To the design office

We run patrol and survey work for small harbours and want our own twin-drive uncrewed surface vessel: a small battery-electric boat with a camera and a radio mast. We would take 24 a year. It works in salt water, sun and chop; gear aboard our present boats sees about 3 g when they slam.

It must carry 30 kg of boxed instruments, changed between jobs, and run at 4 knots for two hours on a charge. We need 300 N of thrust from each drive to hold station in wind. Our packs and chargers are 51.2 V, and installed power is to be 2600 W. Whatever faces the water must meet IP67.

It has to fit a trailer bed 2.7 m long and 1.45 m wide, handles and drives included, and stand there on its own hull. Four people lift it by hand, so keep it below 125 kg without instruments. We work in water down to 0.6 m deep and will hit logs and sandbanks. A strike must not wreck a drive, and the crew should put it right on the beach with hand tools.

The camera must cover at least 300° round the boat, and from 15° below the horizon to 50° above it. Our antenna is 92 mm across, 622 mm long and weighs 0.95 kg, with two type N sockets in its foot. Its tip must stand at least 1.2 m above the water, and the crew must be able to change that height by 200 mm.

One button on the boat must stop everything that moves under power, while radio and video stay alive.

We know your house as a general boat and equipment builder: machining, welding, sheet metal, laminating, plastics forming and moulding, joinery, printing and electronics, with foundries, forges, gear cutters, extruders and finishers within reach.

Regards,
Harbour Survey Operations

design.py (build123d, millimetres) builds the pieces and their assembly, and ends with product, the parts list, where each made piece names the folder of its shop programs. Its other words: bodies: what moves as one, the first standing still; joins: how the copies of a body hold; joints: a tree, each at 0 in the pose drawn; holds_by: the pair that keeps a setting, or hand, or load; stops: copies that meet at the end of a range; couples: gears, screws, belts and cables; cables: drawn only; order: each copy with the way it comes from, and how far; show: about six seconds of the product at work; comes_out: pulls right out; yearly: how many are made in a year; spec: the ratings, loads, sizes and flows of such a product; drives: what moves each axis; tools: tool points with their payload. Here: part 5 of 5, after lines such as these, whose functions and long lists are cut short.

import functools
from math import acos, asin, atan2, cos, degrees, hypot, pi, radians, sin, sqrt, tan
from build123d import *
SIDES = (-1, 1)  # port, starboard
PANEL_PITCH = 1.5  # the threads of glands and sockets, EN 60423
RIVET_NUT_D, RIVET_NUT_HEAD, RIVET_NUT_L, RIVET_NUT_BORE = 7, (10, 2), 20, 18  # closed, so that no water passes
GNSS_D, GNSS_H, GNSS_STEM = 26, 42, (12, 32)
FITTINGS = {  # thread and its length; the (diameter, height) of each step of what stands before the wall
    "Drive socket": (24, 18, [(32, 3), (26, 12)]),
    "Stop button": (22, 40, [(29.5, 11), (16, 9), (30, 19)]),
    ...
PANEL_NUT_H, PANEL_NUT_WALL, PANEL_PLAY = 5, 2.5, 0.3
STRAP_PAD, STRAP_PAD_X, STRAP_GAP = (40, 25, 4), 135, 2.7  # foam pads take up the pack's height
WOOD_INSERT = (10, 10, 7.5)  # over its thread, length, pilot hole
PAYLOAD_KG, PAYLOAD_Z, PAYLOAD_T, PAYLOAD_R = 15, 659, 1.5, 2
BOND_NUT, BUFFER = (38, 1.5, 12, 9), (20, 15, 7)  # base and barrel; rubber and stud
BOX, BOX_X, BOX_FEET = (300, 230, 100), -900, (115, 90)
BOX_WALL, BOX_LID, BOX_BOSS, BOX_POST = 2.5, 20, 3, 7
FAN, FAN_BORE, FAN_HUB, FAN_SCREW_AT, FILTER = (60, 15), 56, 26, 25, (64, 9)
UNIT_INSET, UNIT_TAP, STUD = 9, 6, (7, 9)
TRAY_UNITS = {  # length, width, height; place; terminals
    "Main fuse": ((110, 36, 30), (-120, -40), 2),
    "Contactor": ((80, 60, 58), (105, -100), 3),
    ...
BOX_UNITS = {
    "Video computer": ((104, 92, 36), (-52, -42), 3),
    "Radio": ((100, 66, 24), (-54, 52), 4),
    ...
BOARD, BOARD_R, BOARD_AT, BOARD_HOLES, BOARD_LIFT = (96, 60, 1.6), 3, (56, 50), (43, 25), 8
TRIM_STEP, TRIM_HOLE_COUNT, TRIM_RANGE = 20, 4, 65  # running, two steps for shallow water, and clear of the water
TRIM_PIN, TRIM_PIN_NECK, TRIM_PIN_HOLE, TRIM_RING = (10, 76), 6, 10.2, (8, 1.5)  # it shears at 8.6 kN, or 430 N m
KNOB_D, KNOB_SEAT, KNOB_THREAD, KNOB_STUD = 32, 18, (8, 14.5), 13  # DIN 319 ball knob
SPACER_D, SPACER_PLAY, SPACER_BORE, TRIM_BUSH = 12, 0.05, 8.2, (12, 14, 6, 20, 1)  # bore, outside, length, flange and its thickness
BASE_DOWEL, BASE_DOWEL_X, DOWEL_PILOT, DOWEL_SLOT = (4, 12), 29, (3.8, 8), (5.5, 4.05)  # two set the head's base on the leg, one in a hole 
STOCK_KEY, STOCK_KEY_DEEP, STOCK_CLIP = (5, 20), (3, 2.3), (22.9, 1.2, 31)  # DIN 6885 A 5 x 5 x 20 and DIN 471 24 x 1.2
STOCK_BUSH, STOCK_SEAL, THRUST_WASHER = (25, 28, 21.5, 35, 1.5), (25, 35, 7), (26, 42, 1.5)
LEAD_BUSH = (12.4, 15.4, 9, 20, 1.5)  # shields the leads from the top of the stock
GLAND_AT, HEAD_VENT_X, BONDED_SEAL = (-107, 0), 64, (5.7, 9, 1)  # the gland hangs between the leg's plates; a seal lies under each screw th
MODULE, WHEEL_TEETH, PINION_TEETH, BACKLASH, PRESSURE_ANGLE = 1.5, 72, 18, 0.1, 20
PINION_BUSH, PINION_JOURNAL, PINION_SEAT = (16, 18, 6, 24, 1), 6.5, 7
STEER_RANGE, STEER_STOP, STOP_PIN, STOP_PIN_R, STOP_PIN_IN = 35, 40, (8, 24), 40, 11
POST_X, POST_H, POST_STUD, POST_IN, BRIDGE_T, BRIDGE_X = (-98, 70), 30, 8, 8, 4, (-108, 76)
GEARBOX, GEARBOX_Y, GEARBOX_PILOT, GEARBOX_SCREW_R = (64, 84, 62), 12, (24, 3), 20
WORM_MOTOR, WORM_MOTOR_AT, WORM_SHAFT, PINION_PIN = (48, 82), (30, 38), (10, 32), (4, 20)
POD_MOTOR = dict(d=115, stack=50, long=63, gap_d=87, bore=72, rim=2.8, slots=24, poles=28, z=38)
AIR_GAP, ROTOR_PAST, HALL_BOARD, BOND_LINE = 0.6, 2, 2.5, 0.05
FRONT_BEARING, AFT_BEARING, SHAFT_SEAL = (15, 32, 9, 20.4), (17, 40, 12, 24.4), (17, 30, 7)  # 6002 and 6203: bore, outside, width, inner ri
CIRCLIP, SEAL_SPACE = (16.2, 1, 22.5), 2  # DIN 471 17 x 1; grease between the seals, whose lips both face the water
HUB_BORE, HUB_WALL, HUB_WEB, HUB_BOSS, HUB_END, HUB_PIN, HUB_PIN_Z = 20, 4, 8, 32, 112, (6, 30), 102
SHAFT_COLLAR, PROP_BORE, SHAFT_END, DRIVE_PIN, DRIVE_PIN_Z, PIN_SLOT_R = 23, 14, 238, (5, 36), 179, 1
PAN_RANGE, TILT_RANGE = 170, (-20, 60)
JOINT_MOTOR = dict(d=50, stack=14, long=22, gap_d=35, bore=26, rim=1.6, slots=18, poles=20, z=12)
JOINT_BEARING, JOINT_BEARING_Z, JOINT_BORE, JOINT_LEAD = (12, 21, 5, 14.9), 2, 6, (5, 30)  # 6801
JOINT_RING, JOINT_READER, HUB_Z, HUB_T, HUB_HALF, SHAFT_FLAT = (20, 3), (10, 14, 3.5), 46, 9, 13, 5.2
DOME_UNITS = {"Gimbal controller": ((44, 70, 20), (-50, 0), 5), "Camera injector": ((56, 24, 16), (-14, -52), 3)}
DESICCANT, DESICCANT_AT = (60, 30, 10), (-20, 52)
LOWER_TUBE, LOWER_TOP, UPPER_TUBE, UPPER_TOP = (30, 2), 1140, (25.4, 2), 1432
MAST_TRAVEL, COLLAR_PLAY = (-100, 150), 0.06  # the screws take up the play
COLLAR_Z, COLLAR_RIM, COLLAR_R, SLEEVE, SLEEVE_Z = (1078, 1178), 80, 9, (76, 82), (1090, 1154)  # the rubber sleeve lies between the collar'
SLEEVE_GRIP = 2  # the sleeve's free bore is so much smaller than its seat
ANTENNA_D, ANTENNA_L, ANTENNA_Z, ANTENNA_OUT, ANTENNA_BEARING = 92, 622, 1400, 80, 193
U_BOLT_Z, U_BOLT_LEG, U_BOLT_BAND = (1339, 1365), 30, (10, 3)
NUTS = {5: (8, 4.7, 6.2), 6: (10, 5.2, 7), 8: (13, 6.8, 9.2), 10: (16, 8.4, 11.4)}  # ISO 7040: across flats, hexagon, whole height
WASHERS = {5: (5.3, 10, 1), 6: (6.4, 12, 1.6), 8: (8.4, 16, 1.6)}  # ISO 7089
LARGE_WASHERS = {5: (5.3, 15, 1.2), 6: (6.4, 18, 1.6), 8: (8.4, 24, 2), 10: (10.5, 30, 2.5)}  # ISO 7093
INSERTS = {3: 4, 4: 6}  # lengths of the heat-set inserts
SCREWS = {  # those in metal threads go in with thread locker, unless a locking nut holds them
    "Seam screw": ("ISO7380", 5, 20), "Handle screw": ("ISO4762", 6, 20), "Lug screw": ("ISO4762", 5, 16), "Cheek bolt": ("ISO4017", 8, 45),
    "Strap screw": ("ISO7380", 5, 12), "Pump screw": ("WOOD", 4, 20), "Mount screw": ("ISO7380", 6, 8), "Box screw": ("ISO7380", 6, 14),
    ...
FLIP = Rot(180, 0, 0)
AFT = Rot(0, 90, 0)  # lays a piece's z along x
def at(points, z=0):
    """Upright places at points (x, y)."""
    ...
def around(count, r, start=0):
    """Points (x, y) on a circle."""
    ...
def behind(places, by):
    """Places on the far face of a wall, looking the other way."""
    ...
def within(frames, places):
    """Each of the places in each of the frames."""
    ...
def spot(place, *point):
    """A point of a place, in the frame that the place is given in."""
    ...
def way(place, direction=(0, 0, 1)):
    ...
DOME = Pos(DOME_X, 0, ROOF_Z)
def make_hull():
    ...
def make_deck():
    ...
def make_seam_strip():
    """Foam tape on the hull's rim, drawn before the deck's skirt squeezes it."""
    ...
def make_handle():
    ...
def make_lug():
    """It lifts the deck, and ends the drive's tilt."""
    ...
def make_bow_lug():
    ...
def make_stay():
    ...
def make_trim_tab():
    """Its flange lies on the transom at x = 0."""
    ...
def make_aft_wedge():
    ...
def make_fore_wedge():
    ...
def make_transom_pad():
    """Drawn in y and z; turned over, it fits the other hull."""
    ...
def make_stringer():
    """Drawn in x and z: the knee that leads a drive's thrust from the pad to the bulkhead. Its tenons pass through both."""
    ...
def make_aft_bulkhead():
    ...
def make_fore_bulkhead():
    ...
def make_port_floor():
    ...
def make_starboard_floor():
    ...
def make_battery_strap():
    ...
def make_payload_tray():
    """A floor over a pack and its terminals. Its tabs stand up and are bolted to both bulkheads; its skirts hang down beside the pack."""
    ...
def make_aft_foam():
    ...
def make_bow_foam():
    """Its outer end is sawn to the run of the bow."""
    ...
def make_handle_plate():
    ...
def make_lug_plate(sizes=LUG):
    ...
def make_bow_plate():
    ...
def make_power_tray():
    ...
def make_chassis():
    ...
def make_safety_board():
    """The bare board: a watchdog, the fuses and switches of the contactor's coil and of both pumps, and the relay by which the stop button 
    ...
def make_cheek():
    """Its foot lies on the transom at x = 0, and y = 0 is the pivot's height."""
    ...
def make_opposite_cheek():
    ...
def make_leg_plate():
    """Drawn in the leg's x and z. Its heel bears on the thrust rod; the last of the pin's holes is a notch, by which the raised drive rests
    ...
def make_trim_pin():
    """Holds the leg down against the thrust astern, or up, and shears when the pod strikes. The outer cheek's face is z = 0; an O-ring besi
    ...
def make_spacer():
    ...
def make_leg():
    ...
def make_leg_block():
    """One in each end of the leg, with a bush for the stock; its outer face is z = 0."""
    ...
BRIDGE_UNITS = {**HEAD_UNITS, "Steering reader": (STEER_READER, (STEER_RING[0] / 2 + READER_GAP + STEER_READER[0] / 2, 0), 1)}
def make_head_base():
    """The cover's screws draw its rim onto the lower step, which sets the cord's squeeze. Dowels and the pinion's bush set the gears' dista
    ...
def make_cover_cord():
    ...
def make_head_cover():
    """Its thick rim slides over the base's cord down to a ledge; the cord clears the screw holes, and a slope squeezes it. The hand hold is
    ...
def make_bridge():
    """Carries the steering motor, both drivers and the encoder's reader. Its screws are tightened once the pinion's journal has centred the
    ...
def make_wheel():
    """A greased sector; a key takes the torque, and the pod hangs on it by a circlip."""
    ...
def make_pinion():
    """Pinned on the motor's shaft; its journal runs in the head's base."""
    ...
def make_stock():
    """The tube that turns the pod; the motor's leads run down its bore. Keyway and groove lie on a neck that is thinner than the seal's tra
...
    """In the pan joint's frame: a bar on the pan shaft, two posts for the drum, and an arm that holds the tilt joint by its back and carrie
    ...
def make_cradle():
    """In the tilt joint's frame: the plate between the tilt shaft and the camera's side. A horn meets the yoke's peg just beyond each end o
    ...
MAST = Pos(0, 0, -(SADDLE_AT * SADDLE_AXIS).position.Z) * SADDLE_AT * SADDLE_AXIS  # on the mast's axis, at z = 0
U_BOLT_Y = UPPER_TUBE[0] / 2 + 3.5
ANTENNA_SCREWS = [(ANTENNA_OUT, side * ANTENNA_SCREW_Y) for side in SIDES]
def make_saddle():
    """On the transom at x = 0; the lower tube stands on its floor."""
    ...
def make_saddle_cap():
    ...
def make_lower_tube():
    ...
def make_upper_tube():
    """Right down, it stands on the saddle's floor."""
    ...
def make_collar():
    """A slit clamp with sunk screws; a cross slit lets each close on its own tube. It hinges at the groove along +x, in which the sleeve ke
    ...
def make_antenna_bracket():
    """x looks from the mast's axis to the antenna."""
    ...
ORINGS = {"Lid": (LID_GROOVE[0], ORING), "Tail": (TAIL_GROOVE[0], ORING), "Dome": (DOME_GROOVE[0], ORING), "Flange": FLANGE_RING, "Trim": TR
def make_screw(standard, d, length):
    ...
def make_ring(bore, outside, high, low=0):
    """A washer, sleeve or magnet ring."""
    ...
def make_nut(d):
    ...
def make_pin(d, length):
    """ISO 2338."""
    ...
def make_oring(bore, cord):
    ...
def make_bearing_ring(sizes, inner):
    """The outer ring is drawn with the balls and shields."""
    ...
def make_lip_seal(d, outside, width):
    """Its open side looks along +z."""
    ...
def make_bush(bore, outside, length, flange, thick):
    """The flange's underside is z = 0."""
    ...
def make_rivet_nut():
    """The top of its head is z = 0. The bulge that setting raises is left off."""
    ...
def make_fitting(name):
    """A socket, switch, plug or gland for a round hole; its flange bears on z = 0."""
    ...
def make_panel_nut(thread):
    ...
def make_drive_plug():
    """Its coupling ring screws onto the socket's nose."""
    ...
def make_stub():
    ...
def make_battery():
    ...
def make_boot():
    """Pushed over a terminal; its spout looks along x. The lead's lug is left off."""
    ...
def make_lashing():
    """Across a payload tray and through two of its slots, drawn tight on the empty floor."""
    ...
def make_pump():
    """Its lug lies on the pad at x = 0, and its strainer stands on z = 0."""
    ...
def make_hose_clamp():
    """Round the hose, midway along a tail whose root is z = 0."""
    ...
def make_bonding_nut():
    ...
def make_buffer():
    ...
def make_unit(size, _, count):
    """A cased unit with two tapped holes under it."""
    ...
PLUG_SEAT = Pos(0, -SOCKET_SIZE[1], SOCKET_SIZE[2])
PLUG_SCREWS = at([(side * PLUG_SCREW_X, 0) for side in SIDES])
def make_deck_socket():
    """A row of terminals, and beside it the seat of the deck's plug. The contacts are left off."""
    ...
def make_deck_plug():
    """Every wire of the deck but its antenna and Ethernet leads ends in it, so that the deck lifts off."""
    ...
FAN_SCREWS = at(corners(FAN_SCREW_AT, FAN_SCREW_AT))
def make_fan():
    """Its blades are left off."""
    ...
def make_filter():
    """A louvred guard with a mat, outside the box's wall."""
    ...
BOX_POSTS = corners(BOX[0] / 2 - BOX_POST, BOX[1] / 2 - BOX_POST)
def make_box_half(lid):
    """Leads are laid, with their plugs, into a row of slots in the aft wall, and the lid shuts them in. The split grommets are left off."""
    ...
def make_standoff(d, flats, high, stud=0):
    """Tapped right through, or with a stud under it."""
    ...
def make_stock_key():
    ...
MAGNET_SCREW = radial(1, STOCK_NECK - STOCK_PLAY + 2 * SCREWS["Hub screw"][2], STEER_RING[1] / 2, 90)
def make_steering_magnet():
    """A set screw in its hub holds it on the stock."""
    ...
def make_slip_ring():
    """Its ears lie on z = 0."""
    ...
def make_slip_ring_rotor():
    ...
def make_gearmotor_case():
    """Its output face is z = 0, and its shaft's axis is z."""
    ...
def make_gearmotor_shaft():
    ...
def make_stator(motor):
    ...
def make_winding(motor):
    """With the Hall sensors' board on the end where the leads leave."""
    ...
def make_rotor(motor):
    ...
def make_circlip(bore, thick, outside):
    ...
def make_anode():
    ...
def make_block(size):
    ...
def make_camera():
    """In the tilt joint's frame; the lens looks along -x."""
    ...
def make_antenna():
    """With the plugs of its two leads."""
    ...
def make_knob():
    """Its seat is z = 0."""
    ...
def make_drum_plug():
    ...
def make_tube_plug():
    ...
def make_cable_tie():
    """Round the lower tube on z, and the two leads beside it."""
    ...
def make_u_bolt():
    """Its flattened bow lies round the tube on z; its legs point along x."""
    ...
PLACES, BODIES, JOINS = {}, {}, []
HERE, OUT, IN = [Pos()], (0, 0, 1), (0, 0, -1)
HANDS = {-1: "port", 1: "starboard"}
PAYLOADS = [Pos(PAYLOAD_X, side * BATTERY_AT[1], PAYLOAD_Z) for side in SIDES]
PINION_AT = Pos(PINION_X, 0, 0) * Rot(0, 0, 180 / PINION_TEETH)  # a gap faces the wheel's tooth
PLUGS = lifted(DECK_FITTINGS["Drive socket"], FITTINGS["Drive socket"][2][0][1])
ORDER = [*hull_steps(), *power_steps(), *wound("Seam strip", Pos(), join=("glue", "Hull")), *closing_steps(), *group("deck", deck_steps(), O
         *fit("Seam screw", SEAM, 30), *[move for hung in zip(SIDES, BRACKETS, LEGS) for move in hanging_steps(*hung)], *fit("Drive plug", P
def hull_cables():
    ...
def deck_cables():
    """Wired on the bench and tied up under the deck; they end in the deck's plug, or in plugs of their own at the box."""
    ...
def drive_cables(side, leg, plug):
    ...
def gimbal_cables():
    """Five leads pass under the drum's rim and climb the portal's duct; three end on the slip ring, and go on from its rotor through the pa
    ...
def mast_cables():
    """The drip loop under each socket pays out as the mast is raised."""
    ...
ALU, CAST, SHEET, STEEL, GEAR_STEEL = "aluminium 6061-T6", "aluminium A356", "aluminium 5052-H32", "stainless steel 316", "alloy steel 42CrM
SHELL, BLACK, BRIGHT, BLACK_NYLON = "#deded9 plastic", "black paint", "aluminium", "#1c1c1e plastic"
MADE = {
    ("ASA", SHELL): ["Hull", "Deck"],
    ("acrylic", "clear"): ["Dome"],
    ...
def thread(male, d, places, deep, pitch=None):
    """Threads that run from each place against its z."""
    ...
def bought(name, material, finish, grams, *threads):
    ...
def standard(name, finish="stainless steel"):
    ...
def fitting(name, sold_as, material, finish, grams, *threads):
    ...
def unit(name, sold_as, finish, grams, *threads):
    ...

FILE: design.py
ALL_UNITS = {**TRAY_UNITS, **BOX_UNITS, **BRIDGE_UNITS, **DOME_UNITS}
POD_MOTOR_NAME = "frameless brushless motor 115 x 50, 48 V 1200 W, 8.2 N m, 1400 rpm, Hall sensors and thermistor"
JOINT_MOTOR_NAME = "frameless gimbal motor 50 x 14, 24 V 2 A, 0.42 N m"
GEARMOTOR_NAME = "worm gear motor 24 V 60 W, 8 N m, 30 rpm, self-locking, cross-drilled 10 mm shaft"
BOX_NAME = "polycarbonate enclosure 300 x 230 x 100, IP54, with split cable entries and cut-outs for a fan"
SLIP_RING_NAME = "capsule slip ring 22 x 26, 18 ways of 2 A, with pairs for 100 Mbit Ethernet"
SOCKET_NOSE = FITTINGS["Drive socket"][2]
BOUGHT = {
    **{name: standard(f"{kind} {'' if kind == 'WOOD' else 'M'}{d}x{length}") for name, (kind, d, length) in SCREWS.items()},
    **{f"Nut M{d}": standard(f"ISO7040 M{d}") for d in NUTS},
    **{f"Washer M{d}": standard(f"ISO7089 M{d}") for d in WASHERS},
    **{f"Large washer M{d}": bought(f"large washer ISO7093 M{d}, {size[1]} x {size[2]}, A4", STEEL, "stainless steel", round(size[1] ** 2 * size[2] / 180, 1)) for d, size in LARGE_WASHERS.items()},
    **{f"Insert M{d}": standard(f"INSERT M{d}x{length}", "brass") for d, length in INSERTS.items()},
    **{f"Panel nut M{d}": bought(f"panel nut M{d} x 1.5", "PA6", "black plastic", d / 8, thread(False, d, [FLIP], PANEL_NUT_H, PANEL_PITCH)) for d in sorted({f[0] for f in FITTINGS.values()})},
    **{f"{name} bearing {ring} ring": standard(f"BEARING {number}", "steel") for name, number in (("Front", 6002), ("Aft", 6203), ("Joint", 6801)) for ring in ("outer", "inner")},
    **{f"{name} O-ring": standard(f"ORING {bore:g}x{cord}", "black rubber") for name, (bore, cord) in ORINGS.items()},
    **{name: standard(f"ISO2338 {d}x{length}") for name, (d, length) in (("Stop pin", STOP_PIN), ("Pinion pin", PINION_PIN), ("Hub pin", HUB_PIN), ("Drive pin", DRIVE_PIN),
                                                                             ("Base dowel", BASE_DOWEL))},
    "Rivet nut": bought("closed-end sealing rivet nut M5, flat head, multi-grip for sheet 0.5-6, A4", STEEL, "stainless steel", 3.2, thread(False, 5, HERE, RIVET_NUT_BORE)),
    "Wood insert": bought("threaded insert for wood M5 x 10, flush", "brass", "brass", 2, thread(False, 5, HERE, WOOD_INSERT[1]), thread(True, WOOD_INSERT[0], HERE, WOOD_INSERT[1], -3)),
    "Bonding nut": bought("bonding nut M6 on a 38 mm disc", STEEL, "stainless steel", 15, thread(False, 6, [Pos(0, 0, BOND_NUT[3])], BOND_NUT[3] - 1)),

    "Rubber mount": bought("rubber buffer mount 20 x 15 M6, stud 7 mm and tapped hole", "rubber", "black rubber", 14, thread(True, 6, HERE, BUFFER[2]),
                           thread(False, 6, [Pos(0, 0, BUFFER[1])], BUFFER[1] / 2)),
    "Post": bought("male-female hexagon standoff M5 x 30 + 8, brass", "brass", "nickel", 13, thread(True, 5, HERE, POST_STUD), thread(False, 5, [Pos(0, 0, POST_H)], 10)),
    "Board standoff": bought("hexagon standoff M3 x 8, brass", "brass", "brass", 1.3, thread(False, 3, [FLIP], BOARD_LIFT)),
    "U-bolt": bought("flat-band U-bolt clamp M6 for 25.4 mm tube, A4", STEEL, "stainless steel", 22, thread(True, 6, [Pos(U_BOLT_LEG, side * U_BOLT_Y, 0) * AFT for side in SIDES], U_BOLT_LEG - 8)),
    "Tube plug": bought("rubber push-in plug for 25.4 x 2 tube, EPDM", "rubber", "grey rubber", 7),
    "Stock key": bought("parallel key DIN6885 A 5 x 5 x 20, steel C45", "steel", "steel", 3.7),
    "Stock circlip": {**bought("shaft circlip DIN 471 24 x 1.2, groove 22.9 x 1.3", "spring steel", "blackened steel", 1.8), "flexible": True},
    "Pinion bush": bought("flanged plain bush 16 x 18 x 6, flange 24, plastic", "acetal (POM)", "grey plastic", 0.8),
    "Terminal boot": bought("insulating boot for a 16 mm battery terminal and a 16 mm2 lead", "rubber", "black rubber", 8),
    "Lashing": {**bought("polyester webbing strap 25 mm x 1 m with cam buckle, 250 kg", "fabric", "black plastic", 55), "flexible": True},
    "Cable tie": {**bought("cable tie 4.8 x 200, nylon, weatherproof", "PA6", "black plastic", 1.2), "flexible": True},
    "Fan": bought("damp-proof 60 mm fan, 15 deep, 12 V 1.2 W, 28 m3/h", "PBT", "black plastic", 35),
    "Filter": bought("louvred filter guard for a 60 mm fan, with captive nuts, IP54", "ABS", "black plastic", 18, thread(False, 4, behind(FAN_SCREWS, 0), FILTER[1] - 1)),
    "Deck plug": bought("modular keyed plug, 3 x 150 A, 6 x 70 A and 17 x 10 A, IP67", "PA6", "grey plastic", 280),
    "Slip ring": bought(SLIP_RING_NAME, "ABS", "#d4d6d8 plastic", 16),
    "Slip ring rotor": bought(SLIP_RING_NAME, "ABS", "black plastic", 3),
    "Circlip": {**bought("shaft circlip DIN 471 17 x 1, groove 16.2 x 1.1", "spring steel", "blackened steel", 0.8), "flexible": True},
    "Stock bush": bought("flanged plain bush 25 x 28 x 21.5, flange 35, plastic", "acetal (POM)", "#d8cc70 plastic", 4.5),
    "Trim bush": bought("flanged plain bush 12 x 14 x 6, flange 20, plastic", "acetal (POM)", "grey plastic", 0.6),
    "Lock knob": bought("ball knob DIN 319 32 M8, red", "bakelite", "#c8201c plastic", 22, thread(False, KNOB_THREAD[0], [FLIP], KNOB_THREAD[1])),
    "Lead bush": bought("push-in cable bush for a 15.4 mm hole", "PA6", "black plastic", 1),
    "Thrust washer": bought("plain thrust washer 26 x 42 x 1.5, plastic", "acetal (POM)", "#d8cc70 plastic", 1.8),
    "Stock seal": bought("marine rotary shaft seal 25 x 35 x 7, rubber-covered, nbr, with a stainless spring", "rubber", "black rubber", 7),
    "Shaft seal": bought("marine rotary shaft seal 17 x 30 x 7, rubber-covered, nbr, with a stainless spring", "rubber", "black rubber", 7.4),
    "Cover cord": bought("O-ring 215 x 3, nbr", "rubber", "black rubber", 6),
    "Seam strip": bought("self-adhesive closed-cell EPDM foam tape 10 x 4", "foam", "grey rubber", 50),
    "Battery pad": bought("self-adhesive EPDM foam pad 40 x 25 x 4", "foam", "black rubber", 0.6),
    "Bonded seal": bought("bonded seal M5, 5.7 x 9 x 1, stainless and nitrile", STEEL, "stainless steel", 0.3),
    "Anode": bought("aluminium nose anode 44 x 16", "aluminium", "zinc", 42),
    "Desiccant": bought("silica gel sachet 10 g", "paper", "white plastic", 11),
    "Battery": bought("lithium iron phosphate pack 51.2 V 30 Ah, 100 A, with fuse, protection and thermistors, IP67", "ABS", "#23262b plastic", 14000),
    "Bilge pump": bought("bilge pump 12 V 30 W with water sensor, 19 mm hose", "ABS", "#2a56a0 plastic", 260),
    "Drain plug": fitting("Drain plug", "drain socket M16 with plug", "PA6", "black plastic", 9),
    "Bilge outlet": fitting("Bilge outlet", "through-hull outlet with flap, 19 mm hose", "acetal (POM)", "white plastic", 18),
    "Hose clamp": bought("worm-drive hose clamp DIN 3017 16-27 x 9, A4", STEEL, "stainless steel", 14),
    "Drive socket": fitting("Drive socket", "hybrid panel socket M24, 2 x 80 A and 4 x 10 A, IP68", "PA6", "black plastic", 45,
                            thread(True, SOCKET_NOSE[1][0], [Pos(0, 0, SOCKET_NOSE[0][1]) * FLIP], SOCKET_NOSE[1][1], PANEL_PITCH)),
    "Drive plug": bought("hybrid cable plug with coupling ring, 2 x 80 A and 4 x 10 A, IP68", "PA6", "black plastic", 55, thread(False, SOCKET_NOSE[1][0], [FLIP], SOCKET_NOSE[1][1], PANEL_PITCH)),
    "Stop button": fitting("Stop button", "emergency stop button 22 mm, latching, 2 NC, IP67", "PA6", "#c8201c plastic", 55),
    "Coax socket": fitting("Coax socket", "type N bulkhead socket with plug, 50 ohm, IP68", "brass", "nickel", 60),
    "Charge socket": fitting("Charge socket", "charging socket M20 with cap, 2 x 40 A, IP68", "PA6", "black plastic", 35),
    "Isolator": fitting("Isolator", "battery isolator switch 60 V 150 A, IP67", "PA6", "black plastic", 120),
    "Vent": fitting("Vent", "membrane vent M12, IP68", "PA6", "black plastic", 3),
    "Cable gland": fitting("Cable gland", "cable gland M20, 8 to 14 mm, IP68", "PA6", "black plastic", 10),
    "Main fuse": unit("Main fuse", "bolt-down fuse 125 A 80 V in a holder", "black plastic", 110),
    "Contactor": unit("Contactor", "contactor 60 V 150 A with precharge, coil 12 V 0.5 A", "black plastic", 380),
    "Fuse block": unit("Fuse block", "fuse block, 2 x 50 A and 15 A, 80 V", "black plastic", 125),
    "Charge fuse": unit("Charge fuse", "bolt-down fuse 40 A 80 V in a holder", "black plastic", 35),
    "Service fuse": unit("Service fuse", "bolt-down fuse 10 A 80 V in a holder", "black plastic", 35),
    "Fuse box 24 V": unit("Fuse box 24 V", "blade fuse box with return bar, three ways: 7.5 A, 7.5 A and 5 A", "black plastic", 60),
    "Fuse box 12 V": unit("Fuse box 12 V", "blade fuse box with return bar, five ways: 3 A, 3 A, 7.5 A, 1 A and 3 A", "black plastic", 90),
    "Deck socket": unit("Deck socket", "modular keyed socket with terminals, 3 x 150 A, 6 x 70 A and 17 x 10 A, IP67", "grey plastic", 320,
                        thread(False, 4, within([PLUG_SEAT], PLUG_SCREWS), UNIT_TAP + 2)),
    "Negative bar": unit("Negative bar", "bus bar 150 A with shunt and its 5 V CAN monitor, five studs and a keyed signal plug", "black plastic", 170),
    "Converter 24 V": unit("Converter 24 V", "DC converter 48 V to 24 V 20 A, fused, IP67", "aluminium", 270),
    "Converter 12 V": unit("Converter 12 V", "DC converter 48 V to 12 V 15 A, fused, IP67", "aluminium", 270),
    "Converter 5 V": unit("Converter 5 V", "DC converter 12 V to 5 V 5 A, IP67", "aluminium", 80),
    "Video computer": unit("Video computer", "embedded video computer 12 V 15 W", "#303236 paint", 300),
    "Radio": unit("Radio", "two-antenna IP radio 12 V 10 W, encrypted", "#303236 paint", 180),
    "Autopilot": unit("Autopilot", "autopilot 5 V 3 W with inertial unit, compass and two CAN ports", "#d8701c plastic", 75),
    "Network switch": unit("Network switch", "Ethernet switch 12 V 1 W, four ports", "#303236 paint", 35),
    "Satellite receiver": unit("Satellite receiver", "two-antenna satellite receiver 5 V 1 W", "#303236 paint", 30),
    "Speed controller": unit("Speed controller", "brushless motor controller 60 V 80 A, CAN", "aluminium", 240),
    "Steering driver": unit("Steering driver", "DC servo driver 24 V 10 A, CAN", "aluminium", 60),
    "Steering reader": unit("Steering reader", "absolute magnetic encoder head 5 V", "black plastic", 8),
    "Gimbal controller": unit("Gimbal controller", "two-axis brushless gimbal controller 24 V 5 A, CAN", "#303236 paint", 70),
    "Camera injector": unit("Camera injector", "passive power injector for Ethernet, 12 V 1 A", "black plastic", 20),
    "Steering magnet": bought("encoder magnet ring 24 x 41 x 13 on a hub with an M3 hole", "ferrite and aluminium", "#3a3a3c plastic", 32, thread(False, 3, MAGNET_SCREW, SCREWS["Hub screw"][2])),
    "Joint magnet": bought("encoder magnet ring 12 x 20 x 3", "ferrite", "#3a3a3c plastic", 2.5),
    "Joint reader": bought("absolute magnetic encoder head 5 V, self-adhesive", "plastic", "black plastic", 1),
    "Box base": bought(BOX_NAME, "PC", "#b9bcbf plastic", 480, thread(False, 4, at(BOX_POSTS, BOX[2] - BOX_LID), 12)),
    "Box lid": bought(BOX_NAME.replace("polycarbonate", "lid of"), "PC", "#b9bcbf plastic", 270),
    "Gearmotor case": bought(GEARMOTOR_NAME, "aluminium and steel", "#4a4d52 paint", 950, thread(False, 5, behind(at(around(3, GEARBOX_SCREW_R, 90)), 0), 10)),
    "Gearmotor shaft": bought(GEARMOTOR_NAME, "steel", "steel", 32),
    "Pod stator": bought(POD_MOTOR_NAME, "laminated silicon steel", "steel", 1097),
    "Pod winding": bought(POD_MOTOR_NAME, "copper, potted", "copper", 375),
    "Pod rotor": bought(POD_MOTOR_NAME, "steel ring with neodymium magnets", "nickel", 683),
    "Joint stator": bought(JOINT_MOTOR_NAME, "laminated silicon steel", "steel", 69),
    "Joint winding": bought(JOINT_MOTOR_NAME, "copper, potted", "copper", 45),
    "Joint rotor": bought(JOINT_MOTOR_NAME, "steel ring with neodymium magnets", "nickel", 49),
    "Camera": bought("zoom block camera 12 V 4 W, powered through its Ethernet lead", "aluminium and glass", BLACK, 170, thread(False, 3, behind(at([tuple(p.position) for p in CAMERA_SCREWS], HUB_Z + HUB_T), 0), 6)),
    "Satellite antenna": bought("helical satellite antenna, M12 stem, IP67", "PC", "black plastic", 30, thread(True, GNSS_STEM[0], HERE, GNSS_STEM[1], PANEL_PITCH)),
    "Antenna": bought("two-port omnidirectional antenna 92 x 622, type N", "glass fibre", "#e9e2cf plastic", 950, thread(False, 6, behind(at(ANTENNA_SCREWS, ANTENNA_Z), 0), 12)),
    "Collar sleeve": bought("rubber sleeve 74 x 4, 64 long, EPDM", "rubber", "black rubber", 70),
    "Drum plug": bought("rubber push-in plug for a 26 mm hole, EPDM", "rubber", "black rubber", 4),
}


def copies(name, piece):
    return [place * piece for place in PLACES[name]]


if __name__ == "__main__":
    assembly = Compound(children=[
        *copies("Hull", make_hull()),  # Hull
        *copies("Transom pad", make_transom_pad()),  # Transom pad
        *copies("Aft bulkhead", make_aft_bulkhead()),  # Aft bulkhead
        *copies("Port floor", make_port_floor()),  # Port floor
        *copies("Wood insert", make_ring(5, WOOD_INSERT[0], 0, -WOOD_INSERT[1])),  # Wood insert
        *copies("Starboard floor", make_starboard_floor()),  # Starboard floor
        *copies("Fore bulkhead", make_fore_bulkhead()),  # Fore bulkhead
        *copies("Stringer", make_stringer()),  # Stringer
        *copies("Aft foam", make_aft_foam()),  # Aft foam
        *copies("Bow foam", make_bow_foam()),  # Bow foam
        *copies("Rivet nut", make_rivet_nut()),  # Rivet nut
        *copies("Spare screw", make_screw(*SCREWS["Spare screw"])),  # Spare screw
        *copies("Drain plug", make_fitting("Drain plug")),  # Drain plug
        *copies("Panel nut M16", make_panel_nut(16)),  # Panel nut M16
        *copies("Bilge outlet", make_fitting("Bilge outlet")),  # Bilge outlet
        *copies("Panel nut M26", make_panel_nut(26)),  # Panel nut M26
        *copies("Bilge pump", make_pump()),  # Bilge pump
        *copies("Pump screw", make_screw(*SCREWS["Pump screw"])),  # Pump screw
        *copies("Hose clamp", make_hose_clamp()),  # Hose clamp
        *copies("Large washer M6", make_ring(*LARGE_WASHERS[6])),  # Large washer M6
        *copies("Handle", make_handle()),  # Handle
        *copies("Lug", make_lug()),  # Lug
        *copies("Bow lug", make_bow_lug()),  # Bow lug
        *copies("Bow plate", make_bow_plate()),  # Bow plate
        *copies("Trim tab", make_trim_tab()),  # Trim tab
        *copies("Tab bolt", make_screw(*SCREWS["Tab bolt"])),  # Tab bolt
        *copies("Stay", make_stay()),  # Stay
        *copies("Stay screw", make_screw(*SCREWS["Stay screw"])),  # Stay screw
        *copies("Tab screw", make_screw(*SCREWS["Tab screw"])),  # Tab screw
        *copies("Handle plate", make_handle_plate()),  # Handle plate
        *copies("Handle screw", make_screw(*SCREWS["Handle screw"])),  # Handle screw
        *copies("Cheek", make_cheek()),  # Cheek
        *copies("Opposite cheek", make_opposite_cheek()),  # Opposite cheek
        *copies("Washer M8", make_ring(*WASHERS[8])),  # Washer M8
        *copies("Cheek bolt", make_screw(*SCREWS["Cheek bolt"])),  # Cheek bolt
        *copies("Large washer M8", make_ring(*LARGE_WASHERS[8])),  # Large washer M8
        *copies("Nut M8", make_nut(8)),  # Nut M8
        *copies("Saddle", make_saddle()),  # Saddle
        *copies("Lower tube", make_lower_tube()),  # Lower tube
        *copies("Saddle cap", make_saddle_cap()),  # Saddle cap
        *copies("Washer M6", make_ring(*WASHERS[6])),  # Washer M6
        *copies("Saddle bolt", make_screw(*SCREWS["Saddle bolt"])),  # Saddle bolt
        *copies("Nut M6", make_nut(6)),  # Nut M6
        *copies("Battery", make_battery()),  # Battery
        *copies("Battery pad", make_block(STRAP_PAD)),  # Battery pad
        *copies("Terminal boot", make_boot()),  # Terminal boot
        *copies("Battery strap", make_battery_strap()),  # Battery strap
        *copies("Strap screw", make_screw(*SCREWS["Strap screw"])),  # Strap screw
        *copies("Payload tray", make_payload_tray()),  # Payload tray
        *copies("Payload bolt", make_screw(*SCREWS["Payload bolt"])),  # Payload bolt
        *copies("Large washer M5", make_ring(*LARGE_WASHERS[5])),  # Large washer M5
        *copies("Lashing", make_lashing()),  # Lashing
        *copies("Bonding nut", make_bonding_nut()),  # Bonding nut
        *copies("Rubber mount", make_buffer()),  # Rubber mount
        *copies("Power tray", make_power_tray()),  # Power tray
        *copies("Main fuse", make_unit(*ALL_UNITS["Main fuse"])),  # Main fuse
        *copies("Contactor", make_unit(*ALL_UNITS["Contactor"])),  # Contactor
        *copies("Fuse block", make_unit(*ALL_UNITS["Fuse block"])),  # Fuse block
        *copies("Negative bar", make_unit(*ALL_UNITS["Negative bar"])),  # Negative bar
        *copies("Converter 24 V", make_unit(*ALL_UNITS["Converter 24 V"])),  # Converter 24 V
        *copies("Converter 12 V", make_unit(*ALL_UNITS["Converter 12 V"])),  # Converter 12 V
        *copies("Converter 5 V", make_unit(*ALL_UNITS["Converter 5 V"])),  # Converter 5 V
        *copies("Charge fuse", make_unit(*ALL_UNITS["Charge fuse"])),  # Charge fuse
        *copies("Service fuse", make_unit(*ALL_UNITS["Service fuse"])),  # Service fuse
        *copies("Fuse box 24 V", make_unit(*ALL_UNITS["Fuse box 24 V"])),  # Fuse box 24 V
        *copies("Fuse box 12 V", make_unit(*ALL_UNITS["Fuse box 12 V"])),  # Fuse box 12 V
        *copies("Deck socket", make_deck_socket()),  # Deck socket
        *copies("Tray screw", make_screw(*SCREWS["Tray screw"])),  # Tray screw
        *copies("Mount screw", make_screw(*SCREWS["Mount screw"])),  # Mount screw
        *copies("Chassis", make_chassis()),  # Chassis
        *copies("Video computer", make_unit(*ALL_UNITS["Video computer"])),  # Video computer
        *copies("Radio", make_unit(*ALL_UNITS["Radio"])),  # Radio
        *copies("Autopilot", make_unit(*ALL_UNITS["Autopilot"])),  # Autopilot
        *copies("Network switch", make_unit(*ALL_UNITS["Network switch"])),  # Network switch
        *copies("Satellite receiver", make_unit(*ALL_UNITS["Satellite receiver"])),  # Satellite receiver
        *copies("Chassis screw", make_screw(*SCREWS["Chassis screw"])),  # Chassis screw
        *copies("Board standoff", make_standoff(3, 5.5, BOARD_LIFT)),  # Board standoff
        *copies("Board screw", make_screw(*SCREWS["Board screw"])),  # Board screw
        *copies("Safety board", make_safety_board()),  # Safety board
        *copies("Box base", make_box_half(False)),  # Box base
        *copies("Filter", make_filter()),  # Filter
        *copies("Fan", make_fan()),  # Fan
        *copies("Fan screw", make_screw(*SCREWS["Fan screw"])),  # Fan screw
        *copies("Filter screw", make_screw(*SCREWS["Filter screw"])),  # Filter screw
        *copies("Box screw", make_screw(*SCREWS["Box screw"])),  # Box screw
        *copies("Box lid", make_box_half(True)),  # Box lid
        *copies("Lid screw", make_screw(*SCREWS["Lid screw"])),  # Lid screw
        *copies("Seam strip", make_seam_strip()),  # Seam strip
        *copies("Deck", make_deck()),  # Deck
        *copies("Lug plate", make_lug_plate()),  # Lug plate
        *copies("Lug screw", make_screw(*SCREWS["Lug screw"])),  # Lug screw
        *copies("Aft wedge", make_aft_wedge()),  # Aft wedge
        *copies("Satellite antenna", make_stub()),  # Satellite antenna
        *copies("Panel nut M12", make_panel_nut(12)),  # Panel nut M12
        *copies("Fore wedge", make_fore_wedge()),  # Fore wedge
        *copies("Drive socket", make_fitting("Drive socket")),  # Drive socket
        *copies("Panel nut M24", make_panel_nut(24)),  # Panel nut M24
        *copies("Stop button", make_fitting("Stop button")),  # Stop button
        *copies("Panel nut M22", make_panel_nut(22)),  # Panel nut M22
        *copies("Coax socket", make_fitting("Coax socket")),  # Coax socket
        *copies("Charge socket", make_fitting("Charge socket")),  # Charge socket
        *copies("Panel nut M20", make_panel_nut(20)),  # Panel nut M20
        *copies("Vent", make_fitting("Vent")),  # Vent
        *copies("Isolator", make_fitting("Isolator")),  # Isolator
        *copies("Dome gasket", make_dome_gasket()),  # Dome gasket
        *copies("Joint housing", make_joint_housing()),  # Joint housing
        *copies("Joint bearing outer ring", make_bearing_ring(JOINT_BEARING, False)),  # Joint bearing outer ring
        *copies("Joint bearing inner ring", make_bearing_ring(JOINT_BEARING, True)),  # Joint bearing inner ring
        *copies("Joint stator", make_stator(JOINT_MOTOR)),  # Joint stator
        *copies("Joint winding", make_winding(JOINT_MOTOR)),  # Joint winding
        *copies("Joint shaft", make_joint_shaft()),  # Joint shaft
        *copies("Joint rotor", make_rotor(JOINT_MOTOR)),  # Joint rotor
        *copies("Joint cap", make_joint_cap()),  # Joint cap
        *copies("Cap screw", make_screw(*SCREWS["Cap screw"])),  # Cap screw
        *copies("Joint magnet", make_ring(JOINT_BEARING[0] + BOND_LINE, *JOINT_RING)),  # Joint magnet
        *copies("Joint reader", make_block(JOINT_READER)),  # Joint reader
        *copies("Cradle", make_cradle()),  # Cradle
        *copies("Insert M3", make_ring(3, 4, 0, -INSERTS[3])),  # Insert M3
        *copies("Camera", make_camera()),  # Camera
        *copies("Camera screw", make_screw(*SCREWS["Camera screw"])),  # Camera screw
        *copies("Hub screw", make_screw(*SCREWS["Hub screw"])),  # Hub screw
        *copies("Yoke", make_yoke()),  # Yoke
        *copies("Joint screw", make_screw(*SCREWS["Joint screw"])),  # Joint screw
        *copies("Camera drum", make_camera_drum()),  # Camera drum
        *copies("Drum plug", make_drum_plug()),  # Drum plug
        *copies("Portal", make_portal()),  # Portal
        *copies("Insert M4", make_ring(4, 5, 0, -INSERTS[4])),  # Insert M4
        *copies("Slip ring", make_slip_ring()),  # Slip ring
        *copies("Slip ring rotor", make_slip_ring_rotor()),  # Slip ring rotor
        *copies("Dome base", make_dome_base()),  # Dome base
        *copies("Cable gland", make_fitting("Cable gland")),  # Cable gland
        *copies("Gimbal controller", make_unit(*ALL_UNITS["Gimbal controller"])),  # Gimbal controller
        *copies("Camera injector", make_unit(*ALL_UNITS["Camera injector"])),  # Camera injector
        *copies("Controller screw", make_screw(*SCREWS["Controller screw"])),  # Controller screw
        *copies("Desiccant", make_block(DESICCANT)),  # Desiccant
        *copies("Portal screw", make_screw(*SCREWS["Portal screw"])),  # Portal screw
        *copies("Dome O-ring", make_oring(*ORINGS["Dome"])),  # Dome O-ring
        *copies("Dome", make_dome()),  # Dome
        *copies("Dome ring", make_dome_ring()),  # Dome ring
        *copies("Dome screw", make_screw(*SCREWS["Dome screw"])),  # Dome screw
        *copies("Backing ring", make_backing_ring()),  # Backing ring
        *copies("Dome bolt", make_screw(*SCREWS["Dome bolt"])),  # Dome bolt
        *copies("Seam screw", make_screw(*SCREWS["Seam screw"])),  # Seam screw
        *copies("Leg", make_leg()),  # Leg
        *copies("Leg block", make_leg_block()),  # Leg block
        *copies("Stock bush", make_bush(*STOCK_BUSH)),  # Stock bush
        *copies("Leg plate", make_leg_plate()),  # Leg plate
        *copies("Trim bush", make_bush(*TRIM_BUSH)),  # Trim bush
        *copies("Leg screw", make_screw(*SCREWS["Leg screw"])),  # Leg screw
        *copies("Block screw", make_screw(*SCREWS["Block screw"])),  # Block screw
        *copies("Leg bolt", make_screw(*SCREWS["Leg bolt"])),  # Leg bolt
        *copies("Base dowel", make_pin(*BASE_DOWEL)),  # Base dowel
        *copies("Head base", make_head_base()),  # Head base
        *copies("Stock seal", make_lip_seal(*STOCK_SEAL)),  # Stock seal
        *copies("Stop pin", make_pin(*STOP_PIN)),  # Stop pin
        *copies("Pinion bush", make_bush(*PINION_BUSH)),  # Pinion bush
        *copies("Cover cord", make_cover_cord()),  # Cover cord
        *copies("Bonded seal", make_ring(*BONDED_SEAL)),  # Bonded seal
        *copies("Base screw", make_screw(*SCREWS["Base screw"])),  # Base screw
        *copies("Propeller shaft", make_propeller_shaft()),  # Propeller shaft
        *copies("Rotor hub", make_rotor_hub()),  # Rotor hub
        *copies("Pod rotor", make_rotor(POD_MOTOR)),  # Pod rotor
        *copies("Hub pin", make_pin(*HUB_PIN)),  # Hub pin
        *copies("Retainer", make_retainer()),  # Retainer
        *copies("Aft bearing outer ring", make_bearing_ring(AFT_BEARING, False)),  # Aft bearing outer ring
        *copies("Aft bearing inner ring", make_bearing_ring(AFT_BEARING, True)),  # Aft bearing inner ring
        *copies("Circlip", make_circlip(*CIRCLIP)),  # Circlip
        *copies("Pod tail", make_pod_tail()),  # Pod tail
        *copies("Shaft seal", make_lip_seal(*SHAFT_SEAL)),  # Shaft seal
        *copies("Tail O-ring", make_oring(*ORINGS["Tail"])),  # Tail O-ring
        *copies("Retainer screw", make_screw(*SCREWS["Retainer screw"])),  # Retainer screw
        *copies("Pod body", make_pod_body()),  # Pod body
        *copies("Front bearing outer ring", make_bearing_ring(FRONT_BEARING, False)),  # Front bearing outer ring
        *copies("Front bearing inner ring", make_bearing_ring(FRONT_BEARING, True)),  # Front bearing inner ring
        *copies("Pod stator", make_stator(POD_MOTOR)),  # Pod stator
        *copies("Pod winding", make_winding(POD_MOTOR)),  # Pod winding
        *copies("Tail screw", make_screw(*SCREWS["Tail screw"])),  # Tail screw
        *copies("Stock", make_stock()),  # Stock
        *copies("Stock flange", make_stock_flange()),  # Stock flange
        *copies("Flange O-ring", make_oring(*ORINGS["Flange"])),  # Flange O-ring
        *copies("Flange screw", make_screw(*SCREWS["Flange screw"])),  # Flange screw
        *copies("Pod lid", make_pod_lid()),  # Pod lid
        *copies("Lid O-ring", make_oring(*ORINGS["Lid"])),  # Lid O-ring
        *copies("Pod lid screw", make_screw(*SCREWS["Pod lid screw"])),  # Pod lid screw
        *copies("Nose", make_nose()),  # Nose
        *copies("Anode", make_anode()),  # Anode
        *copies("Anode screw", make_screw(*SCREWS["Anode screw"])),  # Anode screw
        *copies("Skeg", make_skeg()),  # Skeg
        *copies("Skeg screw", make_screw(*SCREWS["Skeg screw"])),  # Skeg screw
        *copies("Fairing", make_fairing()),  # Fairing
        *copies("Thrust washer", make_ring(*THRUST_WASHER)),  # Thrust washer
        *copies("Stock key", make_stock_key()),  # Stock key
        *copies("Wheel", make_wheel()),  # Wheel
        *copies("Stock circlip", make_circlip(*STOCK_CLIP)),  # Stock circlip
        *copies("Steering magnet", make_steering_magnet()),  # Steering magnet
        *copies("Lead bush", make_bush(*LEAD_BUSH)),  # Lead bush
        *copies("Post", make_standoff(5, 8, POST_H, POST_STUD)),  # Post
        *copies("Bridge", make_bridge()),  # Bridge
        *copies("Speed controller", make_unit(*ALL_UNITS["Speed controller"])),  # Speed controller
        *copies("Steering driver", make_unit(*ALL_UNITS["Steering driver"])),  # Steering driver
        *copies("Steering reader", make_unit(*ALL_UNITS["Steering reader"])),  # Steering reader
        *copies("Driver screw", make_screw(*SCREWS["Driver screw"])),  # Driver screw
        *copies("Gearmotor case", make_gearmotor_case()),  # Gearmotor case
        *copies("Gearmotor shaft", make_gearmotor_shaft()),  # Gearmotor shaft
        *copies("Gearbox screw", make_screw(*SCREWS["Gearbox screw"])),  # Gearbox screw
        *copies("Pinion", make_pinion()),  # Pinion
        *copies("Pinion pin", make_pin(*PINION_PIN)),  # Pinion pin
        *copies("Bridge screw", make_screw(*SCREWS["Bridge screw"])),  # Bridge screw
        *copies("Head cover", make_head_cover()),  # Head cover
        *copies("Cover screw", make_screw(*SCREWS["Cover screw"])),  # Cover screw
        *copies("Spacer", make_spacer()),  # Spacer
        *copies("Pivot bolt", make_screw(*SCREWS["Pivot bolt"])),  # Pivot bolt
        *copies("Nut M10", make_nut(10)),  # Nut M10
        *copies("Trim pin", make_trim_pin()),  # Trim pin
        *copies("Lock knob", make_knob()),  # Lock knob
        *copies("Trim O-ring", make_oring(*ORINGS["Trim"])),  # Trim O-ring
        *copies("Drive pin", make_pin(*DRIVE_PIN)),  # Drive pin
        *copies("Port propeller", make_port_propeller()),  # Port propeller
        *copies("Large washer M10", make_ring(*LARGE_WASHERS[10])),  # Large washer M10
        *copies("Starboard propeller", make_starboard_propeller()),  # Starboard propeller
        *copies("Drive plug", make_drive_plug()),  # Drive plug
        *copies("Collar", make_collar()),  # Collar
        *copies("Collar sleeve", make_ring(SLEEVE[0] - SLEEVE_GRIP, SLEEVE[1], SLEEVE_Z[1], SLEEVE_Z[0])),  # Collar sleeve
        *copies("Upper tube", make_upper_tube()),  # Upper tube
        *copies("Washer M5", make_ring(*WASHERS[5])),  # Washer M5
        *copies("Collar screw", make_screw(*SCREWS["Collar screw"])),  # Collar screw
        *copies("Nut M5", make_nut(5)),  # Nut M5
        *copies("Antenna bracket", make_antenna_bracket()),  # Antenna bracket
        *copies("Antenna", make_antenna()),  # Antenna
        *copies("Antenna screw", make_screw(*SCREWS["Antenna screw"])),  # Antenna screw
        *copies("U-bolt", make_u_bolt()),  # U-bolt
        *copies("Tube plug", make_tube_plug()),  # Tube plug
        *copies("Cable tie", make_cable_tie()),  # Cable tie
        *copies("Deck plug", make_deck_plug()),  # Deck plug
        *copies("Plug screw", make_screw(*SCREWS["Plug screw"])),  # Plug screw
    ])


def drive_words(side, bracket, leg):
    """One drive's joints, stops, gears and ratings. Both drives number their copies alike: port first."""
    hand, n = HANDS[side], (side + 3) // 2
    pin, trim, steering, pinion, shaft = (f"{hand} {word}" for word in ("pin", "trim", "steering", "pinion", "propeller"))
    plate, up = f"Leg plate-{2 * n}", list(way(leg))
    joints = [
        # The pin sticks in its holes by its O-rings
        {"name": pin, "type": "slide", "on": "boat", "moves": pin, "at": list(PLACES["Trim pin"][n - 1].position), "axis": [0, side, 0], "range": [0, TRIM_PIN[1] + 20], "loose": True},
        {"name": trim, "type": "hinge", "on": "boat", "moves": f"{hand} leg", "at": list(bracket.position), "axis": [0, 1, 0], "range": [-TRIM_RANGE, 0],
         "after": {pin: TRIM_PIN[1] + 20}, "holds_by": [f"Trim pin-{n}", plate]},
        {"name": steering, "type": "hinge", "on": f"{hand} leg", "moves": f"{hand} pod", "at": list(leg.position), "axis": up, "range": [-STEER_RANGE, STEER_RANGE]},
        {"name": pinion, "type": "hinge", "on": f"{hand} leg", "moves": pinion, "at": list((leg * PINION_AT).position), "axis": up},
        {"name": shaft, "type": "hinge", "on": f"{hand} pod", "moves": shaft, "at": list((leg * POD).position), "axis": list(way(leg * POD))}]
    return {"joints": joints,
            "stops": [{"joint": trim, "at": 0, "between": [plate, f"Spacer-{3 * n - 1}"]}, {"joint": trim, "at": -TRIM_RANGE, "between": [f"Head cover-{n}", f"Lug-{n}"]}],
            "couples": [{"follows": pinion, "drive": steering, "ratio": -WHEEL_TEETH / PINION_TEETH, "between": [f"Pinion-{n}", f"Wheel-{n}"]}],
            "drives": [{"joint": steering, "by": [f"Gearmotor case-{n}", f"Gearmotor shaft-{n}"], "rated": 30, "peak": 60, "speed": 45},
                       {"joint": shaft, "by": [f"Pod stator-{n}", f"Pod rotor-{n}"], "rated": 8.2, "peak": 23, "speed": 1400 * 6}]}


PORT, STARBOARD = (drive_words(*drive) for drive in zip(SIDES, BRACKETS, LEGS))
THRUST = 300  # newtons from each propeller; the autopilot takes 3 s to reach it, and eases off beyond 12 degrees of pitch, or the bows would rear


def under_way(steering, pan, tilt, turns, seconds):
    return {"move": {"port steering": steering, "starboard steering": steering, "pan": pan, "tilt": tilt, "port propeller": 360 * turns, "starboard propeller": -360 * turns},
            "seconds": seconds}


product = {
    "name": "Twin-drive uncrewed surface vessel",
    "yearly": 24,
    "pieces": {**{name: {"folder": name.lower().replace(" ", "_"), "material": material, "finish": finish} for (material, finish), names in MADE.items() for name in names}, **BOUGHT},
    "bodies": BODIES,
    "joins": JOINS,

    "joints": [*PORT["joints"], *STARBOARD["joints"],
               {"name": "pan", "type": "hinge", "on": "boat", "moves": "yoke", "at": list((DOME * PAN).position), "axis": [0, 0, 1], "range": [-PAN_RANGE, PAN_RANGE]},
               {"name": "tilt", "type": "hinge", "on": "yoke", "moves": "camera", "at": list((DOME * TILT).position), "axis": [0, 1, 0], "range": list(TILT_RANGE)},
               # Nothing but its two leads ends the mast's way up; unplugged, it pulls out
               {"name": "mast height", "type": "slide", "on": "boat", "moves": "mast", "at": list(spot(MAST, 0, 0, LOWER_TOP)), "axis": [0, 0, 1], "range": list(MAST_TRAVEL),
                "comes_out": True, "holds_by": ["Collar-1", "Upper tube-1"]}],
    "stops": [*PORT["stops"], *STARBOARD["stops"], {"joint": "mast height", "at": MAST_TRAVEL[0], "between": ["Upper tube-1", "Saddle-1"]}],
    "couples": [*PORT["couples"], *STARBOARD["couples"]],
    "drives": [*PORT["drives"], *STARBOARD["drives"],
               *[{"joint": joint, "by": [f"Joint stator-{n}", f"Joint rotor-{n}"], "rated": 0.42, "peak": 1.2, "speed": 60} for n, joint in enumerate(("pan", "tilt"), 1)]],
    "tools": [{"on": f"Payload tray-{n}", "at": list(spot(tray, 0, 0, PAYLOAD_T)), "payload_kg": PAYLOAD_KG} for n, tray in enumerate(PAYLOADS, 1)],  # 30 kg in all, loaded with the deck off
    # Rails; whatever goes to the deck passes the deck socket and its plug
    #   51.2 V, 125 A: both packs in parallel (16 mm2) - main fuse - isolator - contactor - fuse block (25 mm2) - 2 x 50 A to the drive sockets (10 mm2)
    #       - a hybrid cable (2 x 6 mm2, and 4 x 1 mm2 for 24 V and CAN) to each head. All returns meet on the negative bar and its shunt.
    #   51.2 V, 40 A: charging socket - charge fuse - main fuse, so that the packs charge with the isolator off.
    #   24 V, 20 A, behind the contactor: fuse block (15 A) - converter - fuse box: 7.5 A to each steering driver, through its drive socket, and 5 A to the gimbal controller.
    #   12 V, 15 A, alive after a stop: isolator - service fuse (10 A) - converter - fuse box: 3 A video computer; 3 A radio and switch;
    #       7.5 A safety board, which fuses coil and fan at 1 A each and each pump at 4 A, and cuts pumps and fan at a stop; 1 A camera; 3 A for the 5 V converter.
    #   5 V, 5 A: converter - autopilot and, through it, the satellite receiver.
    # Loads and inputs
    #   Pod motors, 25 A and 70 A for seconds: each head's speed controller, which draws 45 A at most; three 6 mm2 leads down the stock; Hall sensors and thermistor on the grey lead beside them.
    #   Steering gearmotors, 3 A and 8 A stalled: each head's steering driver, which reads its encoder head. The worms hold the angle; there are no brakes.
    #   Both drivers in a head take CAN from the autopilot: violet lead - drive socket - the hybrid cable's thin cores - steering driver - speed controller.
    #   Battery shunt: its monitor on the negative bar counts the charge; a violet lead joins it to the port CAN, and to that lead's 5 V, at the deck socket.
    #   Pan and tilt motors and their encoder heads: the gimbal controller, on the starboard CAN; the tilt joint's two leads pass the slip ring.
    #   Camera, 0.35 A: the injector in the dome joins its 12 V lead and the switch's Ethernet (blue) into one lead, which passes the slip ring.
    #   Stop: safety board - stop button (normally closed) - contactor coil (yellow). The button, or the watchdog when the autopilot's pulse stops, drops the contactor
    #       and with it all six drives: propellers, steering, pan and tilt. Radio and video go on.
    #       The yellow lead's third core runs from the button's far side back to the board's relay, which feeds pumps and fan and which the button alone drops;
    #       the watchdog opens the return of the contactor's coil.
    #   Bilge pumps, 2.5 A each, with their own water sensors: safety board (brown). Satellite antennas: receiver. Mast antenna: radio, through two type N sockets.
    #   Fan, 0.1 A: safety board; it carries the box's 30 W out into the hull with 4 K of rise.
    "cables": [*hull_cables(), *deck_cables(), *[lead for drive in zip(SIDES, LEGS, PLUGS) for lead in drive_cables(*drive)], *gimbal_cables(), *mast_cables()],
    "order": ORDER,
    "show": [under_way(0, 0, 0, 3, 1), under_way(STEER_RANGE, 90, 20, 8, 2), under_way(-STEER_RANGE, -90, 45, 15, 3), under_way(0, 0, 0, 20, 2)],
    "spec": {"grams": 112000,
             "volts": 51.2, "watts": 2600, "ip": 67,
             "loads": [{"on": f"Propeller shaft-{n}", "newtons": THRUST, "way": list(-way(leg * POD))} for n, leg in enumerate(LEGS, 1)]
             + [{"on": "Handle-1", "newtons": 550, "way": [0, 0, 1]}]},  # twice a quarter of the boat
}
